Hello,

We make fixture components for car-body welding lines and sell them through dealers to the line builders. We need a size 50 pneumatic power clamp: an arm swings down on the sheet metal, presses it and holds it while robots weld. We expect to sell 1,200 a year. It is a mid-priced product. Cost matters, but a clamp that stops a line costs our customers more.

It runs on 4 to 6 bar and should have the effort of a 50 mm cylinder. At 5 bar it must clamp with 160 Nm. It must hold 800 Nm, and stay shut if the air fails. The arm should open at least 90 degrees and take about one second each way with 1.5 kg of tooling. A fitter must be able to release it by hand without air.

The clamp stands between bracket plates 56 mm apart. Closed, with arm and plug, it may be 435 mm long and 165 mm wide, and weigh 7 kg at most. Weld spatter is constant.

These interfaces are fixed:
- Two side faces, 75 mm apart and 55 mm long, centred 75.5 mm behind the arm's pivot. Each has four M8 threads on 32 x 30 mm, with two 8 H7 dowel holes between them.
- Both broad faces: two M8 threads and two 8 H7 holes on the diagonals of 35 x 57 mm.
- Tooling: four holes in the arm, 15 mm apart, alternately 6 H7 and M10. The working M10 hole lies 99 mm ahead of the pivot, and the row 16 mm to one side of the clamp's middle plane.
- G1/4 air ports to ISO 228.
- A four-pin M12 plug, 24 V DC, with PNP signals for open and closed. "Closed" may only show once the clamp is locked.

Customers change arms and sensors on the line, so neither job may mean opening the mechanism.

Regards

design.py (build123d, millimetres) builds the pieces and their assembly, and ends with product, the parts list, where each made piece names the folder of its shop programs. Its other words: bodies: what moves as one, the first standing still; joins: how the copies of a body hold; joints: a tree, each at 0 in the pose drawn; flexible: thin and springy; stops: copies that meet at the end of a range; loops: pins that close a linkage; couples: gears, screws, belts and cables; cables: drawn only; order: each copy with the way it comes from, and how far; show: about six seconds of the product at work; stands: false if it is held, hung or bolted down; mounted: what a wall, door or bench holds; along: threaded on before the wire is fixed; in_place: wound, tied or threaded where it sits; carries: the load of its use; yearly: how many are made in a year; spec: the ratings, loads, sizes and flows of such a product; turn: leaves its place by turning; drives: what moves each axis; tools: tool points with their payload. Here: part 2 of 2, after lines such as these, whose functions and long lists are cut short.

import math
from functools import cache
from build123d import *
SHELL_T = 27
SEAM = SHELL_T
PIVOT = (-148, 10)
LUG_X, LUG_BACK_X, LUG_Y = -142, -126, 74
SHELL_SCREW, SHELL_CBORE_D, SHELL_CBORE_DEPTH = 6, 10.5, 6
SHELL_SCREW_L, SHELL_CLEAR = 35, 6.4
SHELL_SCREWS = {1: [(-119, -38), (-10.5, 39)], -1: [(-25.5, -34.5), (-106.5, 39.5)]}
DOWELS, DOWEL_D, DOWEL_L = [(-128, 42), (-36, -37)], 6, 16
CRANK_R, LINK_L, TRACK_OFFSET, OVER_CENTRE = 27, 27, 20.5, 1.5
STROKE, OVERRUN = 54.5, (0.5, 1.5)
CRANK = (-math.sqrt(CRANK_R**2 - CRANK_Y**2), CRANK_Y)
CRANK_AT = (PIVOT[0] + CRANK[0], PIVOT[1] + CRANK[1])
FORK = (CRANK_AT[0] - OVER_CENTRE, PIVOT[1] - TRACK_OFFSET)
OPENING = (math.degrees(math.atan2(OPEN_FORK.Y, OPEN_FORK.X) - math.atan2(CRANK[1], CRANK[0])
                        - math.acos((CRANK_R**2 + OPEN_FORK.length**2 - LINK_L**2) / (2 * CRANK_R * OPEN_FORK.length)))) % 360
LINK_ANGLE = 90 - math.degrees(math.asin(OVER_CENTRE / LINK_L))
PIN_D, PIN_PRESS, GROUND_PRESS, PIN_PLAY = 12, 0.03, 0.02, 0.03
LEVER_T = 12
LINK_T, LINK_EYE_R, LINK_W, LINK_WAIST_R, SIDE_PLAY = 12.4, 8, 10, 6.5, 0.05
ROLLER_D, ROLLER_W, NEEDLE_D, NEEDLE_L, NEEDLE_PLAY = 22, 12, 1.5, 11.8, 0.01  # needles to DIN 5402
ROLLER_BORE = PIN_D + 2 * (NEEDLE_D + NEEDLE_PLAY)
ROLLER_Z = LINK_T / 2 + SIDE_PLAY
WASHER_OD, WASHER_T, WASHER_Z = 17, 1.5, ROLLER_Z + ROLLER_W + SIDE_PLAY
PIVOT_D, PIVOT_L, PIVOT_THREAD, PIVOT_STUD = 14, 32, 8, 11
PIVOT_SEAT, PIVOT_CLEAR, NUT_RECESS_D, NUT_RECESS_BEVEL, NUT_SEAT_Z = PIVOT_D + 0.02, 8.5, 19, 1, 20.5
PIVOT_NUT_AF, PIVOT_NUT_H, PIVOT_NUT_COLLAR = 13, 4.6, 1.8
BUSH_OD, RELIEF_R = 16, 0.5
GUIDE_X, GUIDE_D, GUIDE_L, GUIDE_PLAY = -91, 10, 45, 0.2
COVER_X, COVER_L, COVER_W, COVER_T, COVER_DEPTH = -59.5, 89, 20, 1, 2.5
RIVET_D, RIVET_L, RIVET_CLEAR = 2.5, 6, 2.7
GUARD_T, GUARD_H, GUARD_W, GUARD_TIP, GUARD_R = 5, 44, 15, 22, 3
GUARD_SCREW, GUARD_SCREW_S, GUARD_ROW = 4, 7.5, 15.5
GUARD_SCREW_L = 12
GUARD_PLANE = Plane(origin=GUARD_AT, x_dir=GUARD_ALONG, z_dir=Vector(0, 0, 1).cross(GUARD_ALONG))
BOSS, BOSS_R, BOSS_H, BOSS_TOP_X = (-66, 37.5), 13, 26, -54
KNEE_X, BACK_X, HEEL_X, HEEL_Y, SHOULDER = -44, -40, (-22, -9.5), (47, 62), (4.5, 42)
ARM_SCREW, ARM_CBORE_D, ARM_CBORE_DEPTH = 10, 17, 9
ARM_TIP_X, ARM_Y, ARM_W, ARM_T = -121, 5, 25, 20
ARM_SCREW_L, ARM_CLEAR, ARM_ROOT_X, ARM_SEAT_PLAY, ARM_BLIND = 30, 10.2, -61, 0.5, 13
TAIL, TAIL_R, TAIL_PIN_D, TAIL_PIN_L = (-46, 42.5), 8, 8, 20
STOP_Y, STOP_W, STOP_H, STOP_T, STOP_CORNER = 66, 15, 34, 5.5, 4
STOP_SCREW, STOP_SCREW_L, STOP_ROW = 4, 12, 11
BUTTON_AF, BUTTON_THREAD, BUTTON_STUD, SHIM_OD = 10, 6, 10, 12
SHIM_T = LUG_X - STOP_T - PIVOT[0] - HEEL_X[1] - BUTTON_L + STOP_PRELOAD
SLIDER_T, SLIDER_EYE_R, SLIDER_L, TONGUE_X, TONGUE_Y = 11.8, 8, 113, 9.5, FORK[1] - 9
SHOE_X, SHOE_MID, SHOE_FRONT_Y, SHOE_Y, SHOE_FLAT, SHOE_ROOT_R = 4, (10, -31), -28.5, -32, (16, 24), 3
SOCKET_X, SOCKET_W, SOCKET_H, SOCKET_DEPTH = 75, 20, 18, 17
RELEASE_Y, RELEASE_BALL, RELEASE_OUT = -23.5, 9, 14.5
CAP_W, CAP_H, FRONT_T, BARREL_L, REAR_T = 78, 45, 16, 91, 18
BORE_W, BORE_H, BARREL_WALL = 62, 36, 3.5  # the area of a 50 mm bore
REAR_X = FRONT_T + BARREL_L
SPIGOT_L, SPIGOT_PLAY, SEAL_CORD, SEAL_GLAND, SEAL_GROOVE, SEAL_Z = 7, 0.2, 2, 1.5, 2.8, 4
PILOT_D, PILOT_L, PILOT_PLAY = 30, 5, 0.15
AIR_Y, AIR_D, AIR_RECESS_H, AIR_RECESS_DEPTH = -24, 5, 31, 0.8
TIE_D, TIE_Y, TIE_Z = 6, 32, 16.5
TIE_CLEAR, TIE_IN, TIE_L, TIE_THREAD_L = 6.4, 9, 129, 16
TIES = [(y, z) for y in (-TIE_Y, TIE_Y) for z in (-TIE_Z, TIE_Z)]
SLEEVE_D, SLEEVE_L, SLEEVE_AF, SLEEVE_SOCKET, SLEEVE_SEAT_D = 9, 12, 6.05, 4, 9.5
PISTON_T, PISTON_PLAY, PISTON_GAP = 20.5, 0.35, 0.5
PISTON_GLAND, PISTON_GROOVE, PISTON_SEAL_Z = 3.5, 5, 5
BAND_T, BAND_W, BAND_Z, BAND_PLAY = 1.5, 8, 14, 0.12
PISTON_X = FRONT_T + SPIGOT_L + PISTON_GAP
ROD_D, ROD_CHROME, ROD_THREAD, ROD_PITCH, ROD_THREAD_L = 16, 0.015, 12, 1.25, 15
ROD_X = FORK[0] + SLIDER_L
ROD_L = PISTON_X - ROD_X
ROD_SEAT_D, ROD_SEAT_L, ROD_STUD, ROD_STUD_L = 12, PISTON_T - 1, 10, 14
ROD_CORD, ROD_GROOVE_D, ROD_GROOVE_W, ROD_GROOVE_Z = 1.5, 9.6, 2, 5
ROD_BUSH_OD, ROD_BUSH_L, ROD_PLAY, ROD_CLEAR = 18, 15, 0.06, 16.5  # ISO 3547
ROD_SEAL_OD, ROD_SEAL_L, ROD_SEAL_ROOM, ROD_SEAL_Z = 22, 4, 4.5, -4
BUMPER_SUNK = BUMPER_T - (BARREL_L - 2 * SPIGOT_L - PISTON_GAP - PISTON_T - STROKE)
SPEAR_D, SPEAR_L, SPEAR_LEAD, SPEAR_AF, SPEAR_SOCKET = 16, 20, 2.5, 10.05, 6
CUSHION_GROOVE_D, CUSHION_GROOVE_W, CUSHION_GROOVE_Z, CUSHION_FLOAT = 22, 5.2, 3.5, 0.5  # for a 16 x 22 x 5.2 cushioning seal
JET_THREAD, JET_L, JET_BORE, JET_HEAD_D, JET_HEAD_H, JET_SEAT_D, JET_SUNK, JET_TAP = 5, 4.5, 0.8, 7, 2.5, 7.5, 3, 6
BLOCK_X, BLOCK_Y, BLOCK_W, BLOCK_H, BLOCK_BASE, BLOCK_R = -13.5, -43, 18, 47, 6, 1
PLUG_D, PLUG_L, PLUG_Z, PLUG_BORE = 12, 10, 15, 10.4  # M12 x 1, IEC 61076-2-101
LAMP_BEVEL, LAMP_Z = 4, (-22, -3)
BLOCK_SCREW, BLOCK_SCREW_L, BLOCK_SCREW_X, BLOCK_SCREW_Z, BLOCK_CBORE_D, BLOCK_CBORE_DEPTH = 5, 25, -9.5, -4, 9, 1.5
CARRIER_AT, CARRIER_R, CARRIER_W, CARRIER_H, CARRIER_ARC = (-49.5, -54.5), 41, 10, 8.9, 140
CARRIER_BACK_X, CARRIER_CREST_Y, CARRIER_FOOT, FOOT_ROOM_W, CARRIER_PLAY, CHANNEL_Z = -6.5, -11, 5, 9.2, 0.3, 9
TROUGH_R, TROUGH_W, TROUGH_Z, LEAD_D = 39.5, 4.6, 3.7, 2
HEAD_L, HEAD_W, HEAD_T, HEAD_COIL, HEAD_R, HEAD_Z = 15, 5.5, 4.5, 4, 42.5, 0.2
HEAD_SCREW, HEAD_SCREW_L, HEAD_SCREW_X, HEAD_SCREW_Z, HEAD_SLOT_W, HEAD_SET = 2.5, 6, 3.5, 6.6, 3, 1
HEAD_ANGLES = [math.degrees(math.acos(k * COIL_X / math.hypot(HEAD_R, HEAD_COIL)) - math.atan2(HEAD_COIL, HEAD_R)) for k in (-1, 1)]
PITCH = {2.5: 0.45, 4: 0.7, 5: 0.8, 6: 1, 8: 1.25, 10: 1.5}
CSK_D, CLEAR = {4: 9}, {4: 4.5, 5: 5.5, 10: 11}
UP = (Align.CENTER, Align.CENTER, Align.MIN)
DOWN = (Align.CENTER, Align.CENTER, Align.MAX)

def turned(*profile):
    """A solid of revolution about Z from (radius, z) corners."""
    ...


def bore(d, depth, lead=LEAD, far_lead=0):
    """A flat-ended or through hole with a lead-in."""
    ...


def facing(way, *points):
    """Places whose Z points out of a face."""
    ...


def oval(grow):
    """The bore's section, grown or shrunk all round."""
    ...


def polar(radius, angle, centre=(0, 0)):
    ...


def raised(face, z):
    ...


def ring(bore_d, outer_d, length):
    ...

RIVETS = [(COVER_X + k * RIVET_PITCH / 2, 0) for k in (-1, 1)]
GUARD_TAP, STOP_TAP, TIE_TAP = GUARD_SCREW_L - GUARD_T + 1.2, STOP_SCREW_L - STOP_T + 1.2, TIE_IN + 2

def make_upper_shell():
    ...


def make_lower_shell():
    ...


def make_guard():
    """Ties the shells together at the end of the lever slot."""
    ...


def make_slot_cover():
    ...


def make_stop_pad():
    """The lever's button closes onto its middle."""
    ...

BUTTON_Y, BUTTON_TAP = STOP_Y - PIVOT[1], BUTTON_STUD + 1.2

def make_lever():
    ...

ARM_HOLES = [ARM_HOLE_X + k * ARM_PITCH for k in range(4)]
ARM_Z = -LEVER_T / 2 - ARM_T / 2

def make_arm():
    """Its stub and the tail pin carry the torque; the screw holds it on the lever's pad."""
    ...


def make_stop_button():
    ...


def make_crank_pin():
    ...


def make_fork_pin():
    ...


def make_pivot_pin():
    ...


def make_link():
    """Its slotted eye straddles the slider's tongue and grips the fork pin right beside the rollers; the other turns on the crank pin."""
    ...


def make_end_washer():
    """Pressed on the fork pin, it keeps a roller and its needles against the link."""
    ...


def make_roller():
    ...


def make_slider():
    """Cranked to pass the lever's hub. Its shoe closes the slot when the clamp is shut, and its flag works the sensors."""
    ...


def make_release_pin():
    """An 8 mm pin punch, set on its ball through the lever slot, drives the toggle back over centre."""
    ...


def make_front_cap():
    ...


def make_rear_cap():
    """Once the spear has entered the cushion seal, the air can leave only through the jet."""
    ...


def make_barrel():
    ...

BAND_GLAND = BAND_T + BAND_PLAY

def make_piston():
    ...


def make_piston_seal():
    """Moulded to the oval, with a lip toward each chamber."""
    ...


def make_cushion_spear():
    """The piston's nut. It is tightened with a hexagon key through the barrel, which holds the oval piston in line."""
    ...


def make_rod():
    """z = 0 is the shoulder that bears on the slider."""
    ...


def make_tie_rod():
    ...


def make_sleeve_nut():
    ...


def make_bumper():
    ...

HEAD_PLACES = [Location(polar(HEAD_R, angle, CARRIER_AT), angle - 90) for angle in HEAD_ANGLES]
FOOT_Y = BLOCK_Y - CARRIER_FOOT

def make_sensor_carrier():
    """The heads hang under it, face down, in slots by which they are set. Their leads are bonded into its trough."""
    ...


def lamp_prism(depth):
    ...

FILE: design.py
def make_sensor_block():
    """Potted, with the board of both switches inside; y = 0 bears on the shells, and the carrier's foot is potted into it."""
    with BuildPart() as part:
        Box(BLOCK_W, BLOCK_W, BLOCK_H, align=(Align.CENTER, Align.MAX, Align.CENTER))
        fillet(part.edges().filter_by(Axis.Y), BLOCK_R)
        extrude(lamp_prism(LAMP_BEVEL + 2), LAMP_Z[1] - LAMP_Z[0], mode=Mode.SUBTRACT)
        extrude(raised(lamp_prism(LAMP_BEVEL), -LAMP_Z[0] - BLOCK_H / 2), BLOCK_H / 2 + LAMP_Z[1], mode=Mode.SUBTRACT)
        with BuildSketch(Plane.XZ.offset(BLOCK_BASE)):
            Rectangle(BLOCK_W + 1, BLOCK_H + 1)
            RectangleRounded(BLOCK_W - 0.5, BLOCK_H - 0.5, BLOCK_R, mode=Mode.SUBTRACT)
        extrude(amount=0.3, mode=Mode.SUBTRACT)
        with facing((0, -1, 0), (BLOCK_SCREW_X - BLOCK_X, -BLOCK_W, BLOCK_SCREW_Z)):
            CounterBoreHole(CLEAR[BLOCK_SCREW] / 2, BLOCK_CBORE_D / 2, BLOCK_CBORE_DEPTH)
        with facing((0, -1, 0), (0, -BLOCK_W, PLUG_Z)):
            bore(PLUG_D, 3, 0)
        with Locations((CARRIER_BACK_X - BLOCK_X + SIDE_PLAY, 0, CARRIER_H / 2)):
            Box(FOOT_ROOM_W, CARRIER_FOOT, CARRIER_H + 2 * SIDE_PLAY, align=(Align.MAX, Align.MAX, Align.CENTER), mode=Mode.SUBTRACT)
    return part.part


def make_lamp_window():
    with BuildPart() as part:
        extrude(lamp_prism(LAMP_BEVEL + 2), LAMP_Z[1] - LAMP_Z[0])
        extrude(lamp_prism(LAMP_BEVEL), LAMP_Z[1] - LAMP_Z[0], mode=Mode.SUBTRACT)
    return part.part


def make_plug_shell():
    with BuildPart() as part:
        with Locations((0, 0, -3)):
            add(ring(PLUG_BORE, PLUG_D, PLUG_L + 3))
        chamfer(part.edges().filter_by(GeomType.CIRCLE).group_by(Axis.Z)[-1].sort_by(SortBy.RADIUS)[-1], 0.4)
        with Locations(*[(0, 0, z) for z in range(2, PLUG_L)]):
            add(turned((PLUG_D / 2 + 0.1, -0.3), (PLUG_D / 2 - 0.3, 0), (PLUG_D / 2 + 0.1, 0.3)), mode=Mode.SUBTRACT)
    return part.part


def make_plug_insert():
    with BuildPart() as part:
        with Locations((0, 0, -3)):
            Cylinder(PLUG_BORE / 2, PLUG_L + 3.5, align=UP)
        with Locations((0, 0, PLUG_L + 0.5)):
            bore(8.3, 8.5, 0.3)
        with Locations((0, 0, 2)):
            with PolarLocations(2.5, 4, 45):
                Cylinder(0.5, 6, align=UP)
        with Locations((0, 4, 2)):
            Cylinder(0.7, 7, align=UP)
    return part.part


def make_sensor_head():
    """z = 0 is its sensing face; the coil lies toward -x, and the lead leaves toward +x."""
    with BuildPart() as part:
        Box(HEAD_L, HEAD_W, HEAD_T, align=UP)
        fillet(part.edges().filter_by(Axis.Z), 1)
        with Locations((HEAD_SCREW_X, 0)):
            Hole(HEAD_SCREW / 2)
    return part.part


# ---------------------------------------------------------------- standard parts


def socket(across_flats, top, depth):
    with BuildSketch(Plane.XY.offset(top)) as hexagon:
        RegularPolygon(across_flats / 2, 6, major_radius=False)
    extrude(hexagon.sketch.moved(Location()), -depth, mode=Mode.SUBTRACT)


def cap_screw(d, length):
    """ISO 4762"""
    head, key = {5: (8.5, 4), 6: (10, 5), 10: (16, 8)}[d]
    with BuildPart() as part:
        add(turned((0, -length), (d / 2 - 0.6, -length), (d / 2, 0.6 - length), (d / 2, 0), (head / 2, 0), (head / 2, 0.9 * d), (head / 2 - 0.09 * d, d), (0, d)))
        socket(key, d, 0.55 * d)
    return part.part


def countersunk_screw(d, length):
    """ISO 10642"""
    head, key = 2.24 * d, {4: 2.5}[d]
    with BuildPart() as part:
        add(turned((0, -length), (0.4 * d, -length), (d / 2, 0.1 * d - length), (d / 2, (d - head) / 2), (head / 2, 0), (0, 0)))
        socket(key, 0, 0.44 * d)
    return part.part


def pan_screw(d, length):
    """ISO 7045"""
    with BuildPart() as part:
        add(turned((0, -length), (d / 2 - 0.36, -length), (d / 2, 0.36 - length), (d / 2, 0), (2.5, 0), (2.5, 1), (2.1, 1.7), (1.4, 2.1), (0, 2.1)))
        with Locations(Location((0, 0, 2.1)), Location((0, 0, 2.1), 90)):
            Box(2.7, 0.6, 1.2, align=DOWN, mode=Mode.SUBTRACT)
    return part.part


def lock_nut(d, across_flats, height, collar):
    """A hexagon nut with the collar of its nylon ring."""
    r, corner = across_flats / 2, across_flats / math.sqrt(3) + 0.01
    edge = 0.8 * (corner - r)
    with BuildPart() as part:
        with BuildSketch():
            RegularPolygon(r, 6, major_radius=False)
        extrude(amount=height)
        add(turned((0, 0), (r, 0), (corner, edge), (corner, height - edge), (r, height), (0, height)), mode=Mode.INTERSECT)
        add(turned((0, height), (r - 0.4, height), (r - 0.4, height + collar - 0.9), (r - 1.3, height + collar), (0, height + collar)))
        Hole(d / 2)
    return part.part


def dowel(d, length):
    """ISO 2338 or ISO 8734"""
    with BuildPart() as part:
        Cylinder(d / 2, length, align=UP)
        chamfer(part.edges().filter_by(GeomType.CIRCLE), d / 10)
    return part.part


def make_drive_screw():
    """DIN 1476"""
    with BuildPart() as part:
        with Locations((0, 0, -0.9)):
            Sphere(2.45)
        split(bisect_by=Plane.XY)
        Cylinder(RIVET_D / 2, RIVET_L, align=DOWN)
    return part.part


def oval_seal(gland, cord):
    """An O-ring as it lies on the root of an oval groove."""
    with BuildPart() as part:
        extrude(oval(cord - gland).cut(oval(-gland)), cord / 2, both=True)
        fillet(part.edges().filter_by(Axis.Z, reverse=True), 0.49 * cord)
    return part.part


def make_guide_band():
    with BuildPart() as part:
        extrude(oval(-BAND_PLAY).cut(oval(-BAND_GLAND)), BAND_W / 2, both=True)
        with Locations((0, BORE_H / 2, 0)):
            Box(1, 4 * BAND_T, 2 * BAND_W, rotation=(0, 30, 0), mode=Mode.SUBTRACT)
    return part.part


def make_rod_seal():
    """A U-ring whose lips face the air."""
    inner, outer, middle = ROD_D / 2, ROD_SEAL_OD / 2, (ROD_D + ROD_SEAL_OD) / 4
    return turned((inner + 0.1, 0), (outer - 0.1, 0), (outer + 0.3, ROD_SEAL_L - 0.5), (outer - 0.6, ROD_SEAL_L), (middle, ROD_SEAL_L / 2),
                  (inner + 0.6, ROD_SEAL_L), (inner - 0.3, ROD_SEAL_L - 0.5))


def make_cushion_seal():
    """z = 0 faces the chamber. Trapped air presses its back on the groove's wall; air from the port lifts it and passes through its slots."""
    lip, heel, outer, length = SPEAR_D / 2 - 0.2, SPEAR_D / 2 + 0.3, CUSHION_GROOVE_D / 2 - CUSHION_FLOAT, CUSHION_GROOVE_W - CUSHION_FLOAT
    with BuildPart() as part:
        add(turned((outer, 0), (outer, length), (heel, length), (lip, 1.3), (lip + 0.6, 1), (outer - 1.3, length / 2), (outer - 1.1, 0)))
        with PolarLocations(outer - 1, 6):
            Box(3, 3, 1, align=UP, mode=Mode.SUBTRACT)
    return part.part


def make_jet():
    with BuildPart() as part:
        Cylinder(JET_THREAD / 2, JET_L, align=DOWN)
        Cylinder(JET_HEAD_D / 2, JET_HEAD_H, align=UP)
        Hole(JET_BORE / 2)
        socket(3, JET_HEAD_H, 2)
    return part.part


def make_rod_o_ring():
    with BuildPart() as part:
        Torus((9 + ROD_CORD) / 2, ROD_CORD / 2)
    return part.part


def on_seam(at, z=0, turn=(0, 0, 0)):
    return Location((*at, SEAM + z), turn)


def on_side(side, at, z):
    """Z points away from the seam, up for side 1 and down for side -1."""
    return on_seam(at, side * z, (0, 0 if side > 0 else 180, 0))


def along_rod(x, y=0, z=0, way=1):
    return Plane(origin=(x, y, SEAM + z), x_dir=(0, 1, 0), z_dir=(way, 0, 0)).location


def toward_viewer(x, y, z):
    return on_seam((x, y), z, (90, 0, 0))


SIDES = (-1, 1)
BLOCK_FACE_Y = BLOCK_Y - BLOCK_W

if __name__ == "__main__":
    end_washer, roller, slot_cover = make_end_washer(), make_roller(), make_slot_cover()
    tie_rod, sleeve_nut, sensor_head, drive_screw = make_tie_rod(), make_sleeve_nut(), make_sensor_head(), make_drive_screw()
    shell_screw, shell_dowel = cap_screw(SHELL_SCREW, SHELL_SCREW_L), dowel(DOWEL_D, DOWEL_L)
    pivot_nut = lock_nut(PIVOT_THREAD, PIVOT_NUT_AF, PIVOT_NUT_H, PIVOT_NUT_COLLAR)
    guard_screw, head_screw = countersunk_screw(GUARD_SCREW, GUARD_SCREW_L), pan_screw(HEAD_SCREW, HEAD_SCREW_L)
    needle_set = ring(PIN_D + NEEDLE_PLAY, ROLLER_BORE - NEEDLE_PLAY, NEEDLE_L)
    barrel_seal, stop_screw = oval_seal(SEAL_GLAND, SEAL_CORD), countersunk_screw(STOP_SCREW, STOP_SCREW_L)
    head, guard_place = on_seam((0, 0)), on_seam((0, 0)) * GUARD_PLANE.location

    assembly = Compound(children=[
        head * make_lower_shell(),  # Lower shell-1
        head * make_upper_shell(),  # Upper shell-1
        *[on_side(s, p, SHELL_T - SHELL_CBORE_DEPTH) * shell_screw for s in SIDES for p in SHELL_SCREWS[s]],  # Shell screw
        *[on_seam(p, -DOWEL_L / 2) * shell_dowel for p in DOWELS],  # Shell dowel
        *[on_side(s, (COVER_X, 0), SHELL_T - COVER_DEPTH) * slot_cover for s in SIDES],  # Slot cover
        *[on_side(s, p, SHELL_T - COVER_DEPTH + COVER_T) * drive_screw for s in SIDES for p in RIVETS],  # Drive screw
        guard_place * make_guard(),  # Guard-1
        *[guard_place * Location((GUARD_SCREW_S, s * GUARD_ROW, GUARD_T - 0.02)) * guard_screw for s in SIDES],  # Guard screw
        along_rod(LUG_X, STOP_Y, way=-1) * make_stop_pad(),  # Stop pad-1
        *[along_rod(LUG_X - STOP_T + 0.02, STOP_Y, s * STOP_ROW, -1) * stop_screw for s in SIDES],  # Stop screw
        on_seam(PIVOT) * make_pivot_pin(),  # Pivot pin-1
        *[on_side(s, PIVOT, NUT_SEAT_Z) * pivot_nut for s in SIDES],  # Pivot nut
        on_seam(PIVOT) * make_lever(),  # Lever-1
        on_seam(PIVOT, -LEVER_T / 2) * ring(PIVOT_D + PIN_PLAY, BUSH_OD, LEVER_T),  # Pivot bush-1
        on_seam(CRANK_AT) * make_crank_pin(),  # Crank pin-1
        along_rod(PIVOT[0] + HEEL_X[1], STOP_Y) * ring(BUTTON_THREAD + 0.1, SHIM_OD, SHIM_T),  # Stop shim-1
        along_rod(PIVOT[0] + HEEL_X[1] + SHIM_T, STOP_Y, way=-1) * make_stop_button(),  # Stop button-1
        on_seam((PIVOT[0] + TAIL[0], PIVOT[1] + TAIL[1]), -(BOSS_H + TAIL_PIN_L) / 2) * dowel(TAIL_PIN_D, TAIL_PIN_L),  # Tail pin-1
        on_seam(PIVOT) * make_arm(),  # Arm-1
        on_seam((PIVOT[0] + BOSS[0], PIVOT[1] + BOSS[1]), BOSS_H / 2 - ARM_CBORE_DEPTH) * cap_screw(ARM_SCREW, ARM_SCREW_L),  # Arm screw-1
        on_seam(FORK, 0, (0, 0, LINK_ANGLE)) * make_link(),  # Link-1
        *[on_side(s, FORK, ROLLER_Z) * roller for s in SIDES],  # Roller
        *[on_side(s, FORK, ROLLER_Z + (ROLLER_W - NEEDLE_L) / 2) * needle_set for s in SIDES],  # Needle set
        *[on_side(s, FORK, WASHER_Z) * end_washer for s in SIDES],  # End washer
        on_seam((FORK[0], 0)) * make_slider(),  # Slider-1
        on_seam(FORK) * make_fork_pin(),  # Fork pin-1
        on_seam((GUIDE_X, 0), -GUIDE_L / 2) * dowel(GUIDE_D, GUIDE_L),  # Guide pin-1
        along_rod(FORK[0] + SHOE_X - RELEASE_OUT, RELEASE_Y) * make_release_pin(),  # Release pin-1
        along_rod(ROD_X) * make_rod(),  # Rod-1
        along_rod(PISTON_X + ROD_GROOVE_Z) * make_rod_o_ring(),  # Rod O-ring-1
        along_rod(PISTON_X) * make_piston(),  # Piston-1
        along_rod(PISTON_X + PISTON_SEAL_Z) * make_piston_seal(),  # Piston seal-1
        along_rod(PISTON_X + BAND_Z) * make_guide_band(),  # Guide band-1
        along_rod(PISTON_X + PISTON_T) * make_cushion_spear(),  # Cushion spear-1
        along_rod(FRONT_T) * make_front_cap(),  # Front cap-1
        along_rod(-PILOT_L) * ring(ROD_D + ROD_PLAY, ROD_BUSH_OD, ROD_BUSH_L),  # Rod bush-1
        along_rod(FRONT_T + ROD_SEAL_Z) * make_rod_seal(),  # Rod seal-1
        along_rod(FRONT_T) * make_barrel(),  # Barrel-1
        *[along_rod(x) * barrel_seal for x in (FRONT_T + SEAL_Z, REAR_X - SEAL_Z)],  # Barrel seal
        along_rod(REAR_X, way=-1) * make_rear_cap(),  # Rear cap-1
        along_rod(REAR_X - SPIGOT_L + BUMPER_SUNK, way=-1) * make_bumper(),  # Bumper-1
        along_rod(REAR_X - SPIGOT_L + CUSHION_GROOVE_Z + CUSHION_FLOAT) * make_cushion_seal(),  # Cushion seal-1
        along_rod(REAR_X - SPIGOT_L + JET_SUNK, AIR_Y, way=-1) * make_jet(),  # Cushion jet-1
        *[along_rod(-TIE_IN, *p) * tie_rod for p in TIES],  # Tie rod
        *[along_rod(REAR_X + REAR_T - SLEEVE_L, *p) * sleeve_nut for p in TIES],  # Sleeve nut
        head * make_sensor_carrier(),  # Sensor carrier-1
        *[on_seam((0, 0), HEAD_Z) * place * sensor_head for place in HEAD_PLACES],  # Sensor head
        *[head * place * Location((HEAD_SCREW_X, 0, HEAD_SCREW_Z)) * head_screw for place in HEAD_PLACES],  # Head screw
        on_seam((BLOCK_X, BLOCK_Y)) * make_sensor_block(),  # Sensor block-1
        on_seam((BLOCK_X, BLOCK_Y)) * make_lamp_window(),  # Lamp window-1
        toward_viewer(BLOCK_X, BLOCK_FACE_Y, PLUG_Z) * make_plug_shell(),  # Plug shell-1
        toward_viewer(BLOCK_X, BLOCK_FACE_Y, PLUG_Z) * make_plug_insert(),  # Plug insert-1
        toward_viewer(BLOCK_SCREW_X, BLOCK_FACE_Y + BLOCK_CBORE_DEPTH, BLOCK_SCREW_Z) * cap_screw(BLOCK_SCREW, BLOCK_SCREW_L),  # Sensor screw-1
    ])


def made(name, material, finish, **more):
    return {name: {"folder": name.lower().replace(" ", "_"), "material": material, "finish": finish, **more}}


def thread(male, d, pitch, start, end):
    return {"male": male, "d": d, "pitch": pitch, "from": list(start), "to": list(end)}


def copies(name, count):
    return [f"{name}-{k + 1}" for k in range(count)]


def spot(at, z=0):
    return [*at, SEAM + z]


def put(names, way, travel):
    return {"put": [names] if isinstance(names, str) else names, "from": list(way), "travel": travel}


def along_trough(radius, angle):
    """A point of a lead in the carrier, and its way toward the block."""
    return ["frame", spot(polar(radius, angle, CARRIER_AT), TROUGH_Z - LEAD_D / 2 - 0.2), [*polar(1, angle - 90), 0]]


def head_lead(angle, radius):
    """From the tail of the head at this angle, along the trough at this radius, into the block."""
    tail, foot = angle - math.degrees(math.atan2(HEAD_L / 2, HEAD_R)), math.degrees(math.asin((FOOT_Y - CARRIER_AT[1]) / radius))
    between = [along_trough(radius, a) for a in range(round(tail) - 15, round(foot) + 5, -15)]
    return {"d": LEAD_D, "finish": "black rubber", "through": [along_trough(TROUGH_R + TROUGH_W / 4, tail), *between, along_trough(radius, foot)]}


ABOVE, BELOW, NOSE, REAR, NEAR, FAR = (0, 0, 1), (0, 0, -1), (-1, 0, 0), (1, 0, 0), (0, -1, 0), (0, 1, 0)
SENSOR = "inductive double sensor for power clamps, 10-30 V DC, 2 x PNP 150 mA, M12 plug"
BORE_AREA = math.pi * BORE_H**2 / 4 + (BORE_W - BORE_H) * BORE_H
TOOL_POINT = spot((PIVOT[0] + ARM_HOLES[1], PIVOT[1] + ARM_Y + ARM_W), ARM_Z)
DEAD_CENTRE = -round(math.degrees((LINK_L - math.sqrt(LINK_L**2 - OVER_CENTRE**2)) / -CRANK[0]) + 0.01, 2)
LINK_SWING = round(180 - LINK_ANGLE + math.degrees(math.asin((CRANK_R - TRACK_OFFSET) / LINK_L)) + 0.1, 1)
PAIR = list(zip(SIDES, ("lower", "upper")))
AIR_BAR, CLAMPING_NM, HOLDING_NM = 6, 160, 800
SWING_NM = 5  # an estimate of the tooling that a size 50 clamp may swing

product = {
    "name": "Pneumatic toggle clamp, size 50",
    "yearly": 1200,
    # Shells, lever, arm and slider are hardened and tempered to about 30 HRC before machining. Only the alloy is named
    "pieces": {
        **made("Lower shell", "alloy steel 42CrMo4", "blackened steel", threads=[thread(False, TIE_D, 1, (0, y, -TIE_Z), (-TIE_TAP, y, -TIE_Z)) for y in (-TIE_Y, TIE_Y)]),
        **made("Upper shell", "alloy steel 42CrMo4", "blackened steel", threads=[thread(False, TIE_D, 1, (0, y, TIE_Z), (-TIE_TAP, y, TIE_Z)) for y in (-TIE_Y, TIE_Y)]),
        **made("Slot cover", "galvanised steel DX51D", "zinc steel"),
        **made("Guard", "mild steel S235", "blackened steel"),
        **made("Stop pad", "steel C45", "steel"),
        **made("Pivot pin", "case-hardening steel 16MnCr5", "steel"),
        **made("Lever", "alloy steel 42CrMo4", "blackened steel",
               threads=[thread(False, BUTTON_THREAD, 1, (HEEL_X[1], BUTTON_Y, 0), (HEEL_X[1] - BUTTON_TAP, BUTTON_Y, 0))]),
        **made("Crank pin", "bearing steel 100Cr6", "steel"),
        **made("Stop button", "steel C45", "steel", threads=[thread(True, BUTTON_THREAD, 1, (0, 0, 0), (0, 0, BUTTON_STUD))]),
        **made("Arm", "alloy steel 42CrMo4", "blackened steel"),
        **made("Link", "case-hardening steel 16MnCr5", "steel"),
        **made("Roller", "bearing steel 100Cr6", "steel"),
        **made("End washer", "bearing steel 100Cr6", "steel"),
        **made("Slider", "alloy steel 42CrMo4", "steel", threads=[thread(False, ROD_THREAD, ROD_PITCH, (SLIDER_L, 0, 0), (SLIDER_L - SOCKET_DEPTH, 0, 0))]),
        **made("Fork pin", "bearing steel 100Cr6", "steel"),
        **made("Release pin", "steel C45", "blackened steel"),
        **made("Rod", "steel C45", "chrome", threads=[thread(True, ROD_THREAD, ROD_PITCH, (0, 0, 0), (0, 0, -ROD_THREAD_L)),
                                                      thread(True, ROD_STUD, PITCH[ROD_STUD], (0, 0, ROD_L + ROD_SEAT_L), (0, 0, ROD_L + ROD_SEAT_L + ROD_STUD_L))]),
        **made("Piston", "aluminium 6061-T6", "aluminium"),
        **made("Piston seal", "rubber NBR", "black rubber"),
        **made("Cushion spear", "brass C360", "brass", threads=[thread(False, ROD_STUD, PITCH[ROD_STUD], (0, 0, 0), (0, 0, SPEAR_L - SPEAR_SOCKET))]),
        **made("Front cap", "aluminium 6061-T6", "aluminium"),
        **made("Barrel", "aluminium 6063-T6", "aluminium"),
        **made("Rear cap", "aluminium 6061-T6", "aluminium"),
        **made("Bumper", "rubber NBR", "black rubber"),
        **made("Tie rod", "steel C45", "blackened steel",
               threads=[thread(True, TIE_D, 1, (0, 0, 0), (0, 0, TIE_IN)), thread(True, TIE_D, 1, (0, 0, TIE_L), (0, 0, TIE_L - TIE_THREAD_L))]),
        **made("Sleeve nut", "free-cutting steel 11SMnPb30", "blackened steel", threads=[thread(False, TIE_D, 1, (0, 0, 0), (0, 0, SLEEVE_L - SLEEVE_SOCKET))]),
        **made("Sensor carrier", "aluminium 6061-T6", "aluminium"),
        "Shell screw": {"bought": f"ISO4762 M{SHELL_SCREW}x{SHELL_SCREW_L}", "finish": "blackened steel"},
        "Shell dowel": {"bought": f"ISO2338 {DOWEL_D}x{DOWEL_L}"},
        "Drive screw": {"bought": "round head grooved pin DIN 1476 2.5 x 6", "material": "steel", "finish": "zinc steel", "grams": 0.3},
        "Guard screw": {"bought": f"ISO10642 M{GUARD_SCREW}x{GUARD_SCREW_L}", "finish": "blackened steel"},
        "Stop screw": {"bought": f"ISO10642 M{STOP_SCREW}x{STOP_SCREW_L}"},
        "Pivot nut": {"bought": "low nylon-insert lock nut M8, 13 across flats, 6.4 high", "material": "steel", "finish": "brass", "grams": 4,
                      "threads": [thread(False, PIVOT_THREAD, PITCH[PIVOT_THREAD], (0, 0, 0), (0, 0, PIVOT_NUT_H + PIVOT_NUT_COLLAR))]},
        "Pivot bush": {"bought": "PTFE-lined wrapped plain bush ISO 3547 14 x 16 x 12", "material": "bronze", "finish": "bronze", "grams": 4},
        "Stop shim": {"bought": f"ground precision shim 6 x 12 x {SHIM_T:.2f}, from a set in steps of 0.02", "material": "steel", "finish": "steel", "grams": 0.7},
        "Tail pin": {"bought": "hardened dowel pin ISO 8734 8 x 20", "material": "steel", "finish": "steel", "grams": 7.8},
        "Arm screw": {"bought": f"ISO4762 M{ARM_SCREW}x{ARM_SCREW_L}", "finish": "blackened steel"},
        "Needle set": {"bought": "full-complement needle roller bearing set, 28 needles DIN 5402 1.5 x 11.8 on a fitting plug", "material": "steel", "finish": "steel", "grams": 4.6},
        "Guide pin": {"bought": f"hardened dowel pin ISO 8734 {GUIDE_D} x {GUIDE_L}", "material": "steel", "finish": "steel", "grams": 27},
        "Rod O-ring": {"bought": "ORING 9x1.5", "material": "rubber NBR"},
        "Guide band": {"bought": "PTFE piston guide strip 8 x 1.5, cut to length", "material": "PTFE", "finish": "white plastic", "grams": 4, "flexible": True},
        "Rod bush": {"bought": "PTFE-lined wrapped plain bush ISO 3547 16 x 18 x 15", "material": "bronze", "finish": "bronze", "grams": 6},
        "Rod seal": {"bought": "polyurethane pneumatic rod lip seal 16 x 22 x 4", "material": "TPU", "finish": "blue rubber", "grams": 0.7},
        "Barrel seal": {"bought": "NBR O-ring 48 x 2, laid in an oval groove", "material": "rubber NBR", "finish": "black rubber", "grams": 0.6},
        "Cushion seal": {"bought": "nitrile pneumatic cushioning seal 16 x 22 x 5.2", "material": "rubber NBR", "finish": "black rubber", "grams": 0.6},
        "Cushion jet": {"bought": f"brass throttle jet M5 with a socket head, bore {JET_BORE}", "material": "brass", "finish": "brass", "grams": 1.4,
                        "threads": [thread(True, JET_THREAD, PITCH[JET_THREAD], (0, 0, 0), (0, 0, -JET_L))]},
        "Sensor head": {"bought": "inductive sensing head on a lead of the double sensor, 1.5 mm range", "material": "PBT", "finish": "yellow plastic", "grams": 1,
                        "threads": [thread(False, HEAD_SCREW, PITCH[HEAD_SCREW], (HEAD_SCREW_X, 0, HEAD_T), (HEAD_SCREW_X, 0, 0))]},
        "Head screw": {"bought": f"ISO7045 M{HEAD_SCREW}x{HEAD_SCREW_L}"},
        "Sensor block": {"bought": SENSOR, "material": "PBT", "finish": "black plastic", "grams": 24},
        "Lamp window": {"bought": SENSOR, "material": "PC", "finish": "clear", "grams": 0.3},
        "Plug shell": {"bought": SENSOR, "material": "brass", "finish": "nickel", "grams": 3},
        "Plug insert": {"bought": SENSOR, "material": "PA6", "finish": "yellow plastic", "grams": 1},
        "Sensor screw": {"bought": f"ISO4762 M{BLOCK_SCREW}x{BLOCK_SCREW_L}", "finish": "zinc steel"},
    },
    "bodies": {
        "frame": ["Lower shell-1", "Upper shell-1"],
        "piston": ["Piston-1", "Piston seal-1", "Guide band-1", "Cushion spear-1", "Rod O-ring-1", "Rod-1", "Slider-1", "Guide pin-1", "Release pin-1"],
        "arm": ["Lever-1", "Pivot bush-1", "Crank pin-1", "Stop shim-1", "Stop button-1", "Tail pin-1", "Arm-1", "Arm screw-1"],
        "link": ["Link-1", "Fork pin-1", *copies("End washer", 2)],
        "lower roller": ["Roller-1", "Needle set-1"],
        "upper roller": ["Roller-2", "Needle set-2"],
    },
    # Tightening: arm screw 70 N m, rod 25, pivot nuts and shell screws 12, cushion spear 10, sleeve nuts 3, sensor screw 1.5.
    # Every thread without a lock nut takes medium-strength threadlocker, which isn't listed as a join
    "joins": [
        *[[d, "Lower shell-1", "press"] for d in copies("Shell dowel", 2)],
        *[[d, s, "press"] for d, s in zip(copies("Drive screw", 4), ["Lower shell-1"] * 2 + ["Upper shell-1"] * 2)],
        ["Pivot bush-1", "Lever-1", "press"], ["Crank pin-1", "Lever-1", "press"], ["Tail pin-1", "Lever-1", "press"],
        ["Fork pin-1", "Link-1", "press"], *[[w, "Fork pin-1", "press"] for w in copies("End washer", 2)],
        ["Guide pin-1", "Slider-1", "press"], ["Release pin-1", "Slider-1", "glue"],
        ["Rod bush-1", "Front cap-1", "press"], ["Bumper-1", "Rear cap-1", "glue"], ["Sensor carrier-1", "Sensor block-1", "glue"],
    ],
    # At dead centre the lever springs a tenth of a degree against its stop. Its slot is a pinch point: the clamp runs in a guarded cell.
    "joints": [
        {"name": "stroke", "type": "slide", "on": "frame", "moves": "piston", "at": spot((PISTON_X, 0)), "axis": REAR, "range": [0, STROKE]},
        {"name": "arm", "type": "hinge", "on": "frame", "moves": "arm", "at": spot(PIVOT), "axis": ABOVE, "range": [DEAD_CENTRE, round(OPENING + 0.05, 1)]},
        {"name": "link", "type": "hinge", "on": "piston", "moves": "link", "at": spot(FORK), "axis": ABOVE, "range": [-0.05, LINK_SWING]},
        *[{"name": f"{name} roller", "type": "hinge", "on": "piston", "moves": f"{name} roller", "at": spot(FORK, s * (ROLLER_Z + ROLLER_W / 2)), "axis": ABOVE}
          for s, name in PAIR],
    ],

    "loops": [
        {"between": ["link", "arm"], "at": spot(CRANK_AT), "axis": ABOVE},
        *[{"between": ["frame", f"{name} roller"], "type": "slot", "at": spot(FORK, s * (ROLLER_Z + ROLLER_W / 2)), "axis": ABOVE, "along": REAR} for s, name in PAIR],
    ],
    # The rollers idle: the link presses them on the tracks, and for part of the swing on the grooves' other wall
    "couples": [{"follows": f"{name} roller", "drive": "stroke", "between": [f"Roller-{k}", f"{name.title()} shell-1"], "friction": True, "ratio": -math.degrees(2 / ROLLER_D)}
                for k, name in ((1, "lower"), (2, "upper"))],
    # With the guide pin home and the arm pressed toward open, which takes up all play, the button's gap is gauged; the shim is picked 0.04 thicker.
    "stops": [{"joint": "stroke", "at": 0, "between": ["Guide pin-1", "Lower shell-1"]}, {"joint": "stroke", "at": STROKE, "between": ["Piston-1", "Bumper-1"]},
              {"joint": "arm", "at": 0, "between": ["Stop button-1", "Stop pad-1"]}],
    # Closing, rated at 5 bar and peak at 6 bar; opening gives a tenth less for the rod
    "drives": [{"joint": "stroke", "by": ["Barrel-1", "Piston-1"], "rated": round(0.5 * BORE_AREA), "peak": round(0.6 * BORE_AREA), "speed": STROKE}],
    "tools": [{"on": "Arm-1", "at": TOOL_POINT, "payload_kg": 1.5}],
    # Air: 4 to 6 bar from the cell's 5/2 valve, which its stop circuit vents; the rear port closes, the front port opens.
    # Each port takes a meter-out flow control, set for one second a stroke. Closing slows by the toggle, opening by the end cushion.
    # The front cap is narrow, so its fitting seals with an O-ring at the thread's neck, or on a coated thread.
    # Supply: 24 V DC (10 to 30 V), 0.3 A, fused in the fixture's controller, to pins 1 (+) and 3 (0 V) of the M12 plug.
    # Each head's two-core lead is potted into the block. The first signals closed on pin 2, the second open on pin 4.
    "cables": [head_lead(angle, TROUGH_R + k * TROUGH_W / 4) for angle, k in zip(HEAD_ANGLES, (-1, 1))],
    # The toggle is built in a nest and goes in as one. The fork pin pushes the fitting plugs out of the needle sets.
    "order": [
        {"put": ["Lower shell-1"]},
        put([*copies("Shell dowel", 2), "Pivot pin-1"], ABOVE, 45),
        {"group": "lever", "steps": [
            {"put": ["Lever-1"]}, put("Pivot bush-1", ABOVE, 30), put("Tail pin-1", BELOW, 15), put("Stop shim-1", REAR, 5), put("Stop button-1", REAR, 15)]},
        *[{"group": f"{name} roller", "steps": [{"put": [f"Roller-{k}"]}, put(f"Needle set-{k}", ABOVE, 15)]} for k, name in ((1, "lower"), (2, "upper"))],
        {"group": "toggle", "steps": [
            {"put": ["Slider-1"]}, put("Guide pin-1", ABOVE, 40), put("Release pin-1", NOSE, 25), put("Rod-1", REAR, 20),
            put("Link-1", FAR, 25), put("Fork pin-1", ABOVE, 40), put("@lower roller", BELOW, 20), put("End washer-1", BELOW, 10),
            put("@upper roller", ABOVE, 20), put("End washer-2", ABOVE, 10), put("@lever", FAR, 40), put("Crank pin-1", ABOVE, 30)]},
        put("@toggle", ABOVE, 60),
        put("Upper shell-1", ABOVE, 40),
        put(["Shell screw-3", "Shell screw-4", "Pivot nut-2", "Slot cover-2"], ABOVE, 45),
        put(["Drive screw-3", "Drive screw-4"], ABOVE, 15),
        put(["Shell screw-1", "Shell screw-2", "Pivot nut-1", "Slot cover-1"], BELOW, 45),
        put(["Drive screw-1", "Drive screw-2"], BELOW, 15),
        put("Stop pad-1", ABOVE, 45),
        put(copies("Stop screw", 2), NOSE, 20),
        {"group": "front cap", "steps": [
            {"put": ["Front cap-1"]}, put("Rod bush-1", NOSE, 25), {"put": ["Rod seal-1"], "in_place": "opened"}, {"put": ["Barrel seal-1"], "in_place": "opened"}]},
        put("@front cap", REAR, 70),
        {"put": ["Rod O-ring-1"], "in_place": "opened"},
        {"group": "piston", "steps": [{"put": ["Piston-1"]}, {"put": ["Piston seal-1"], "in_place": "opened"}, {"put": ["Guide band-1"], "in_place": "opened"}]},
        {"group": "barrel", "steps": [{"put": ["Barrel-1"]}, put("@piston", NOSE, 35)]},
        put("@barrel", REAR, 50),
        put("Cushion spear-1", REAR, 70),
        put(copies("Tie rod", 4), REAR, 125),
        {"group": "rear cap", "steps": [
            {"put": ["Rear cap-1"]}, {"put": ["Cushion seal-1"], "in_place": "opened"}, put(["Bumper-1", "Cushion jet-1"], NOSE, 10),
            {"put": ["Barrel seal-2"], "in_place": "opened"}]},
        put("@rear cap", REAR, 30),
        put(copies("Sleeve nut", 4), REAR, 20),
        put("Arm-1", BELOW, 20),
        put("Arm screw-1", ABOVE, 45),
        put("Guard-1", GUARD_PLANE.z_dir, 15),
        put(copies("Guard screw", 2), GUARD_PLANE.z_dir, 20),
        {"group": "cassette", "steps": [
            {"put": ["Sensor carrier-1"]}, put(copies("Sensor head", 2), BELOW, 10), put(copies("Head screw", 2), ABOVE, 10),
            put(["Sensor block-1", "Lamp window-1", "Plug shell-1", "Plug insert-1"], NEAR, 15)]},
        {**put("@cassette", NEAR, 10), "turn": {"at": spot(CARRIER_AT), "axis": BELOW, "angle": CARRIER_ARC}},
        put("Sensor screw-1", NEAR, 40),
    ],
    "show": [{"move": {"stroke": STROKE}, "seconds": 1.2}, {"move": {"stroke": STROKE}, "seconds": 0.5}, {"move": {"stroke": 0}, "seconds": 1.2},
             {"move": {"stroke": 0}, "seconds": 0.9}, {"move": {"stroke": STROKE}, "seconds": 1.1}, {"move": {"stroke": 0}, "seconds": 1.1}],
    "carries": [{"on": ["Arm-1"], "newtons": round(1000 * CLAMPING_NM / -ARM_HOLES[1]), "way": NEAR}],  # it returns through link, rollers and tracks
    "stands": False,
    "mounted": ["Lower shell-1", "Upper shell-1"],
    "spec": {
        "grams": 6200,
        "volts": 24,
        "mates": [["Front cap-1", "G1/4"], ["Rear cap-1", "G1/4"], ["Upper shell-1", "M8"], ["Lower shell-1", "M8"], ["Arm-1", "M10"]],
        "work": [{"drive": "stroke", "by": "fluid", "out": "arm", "travel": round(OPENING), "newtons": 1000 * SWING_NM, "rated": round(0.5 * BORE_AREA)}],
        "loads": [{"joint": "arm", "newton_metres": HOLDING_NM}, {"in": "Barrel-1", "bar": AIR_BAR}],
        "flows": [{"of": "air", "bar": AIR_BAR, "in": spot((port_x, 2 - CAP_W / 2)), "out": spot(chamber), "bore": AIR_D - 1}
                  for port_x, chamber in ((FRONT_T / 2, (FRONT_T + SPIGOT_L - AIR_RECESS_DEPTH / 2, AIR_Y)), (REAR_X + REAR_T / 2, (REAR_X - SPIGOT_L - 5, 0)))],
    },
}
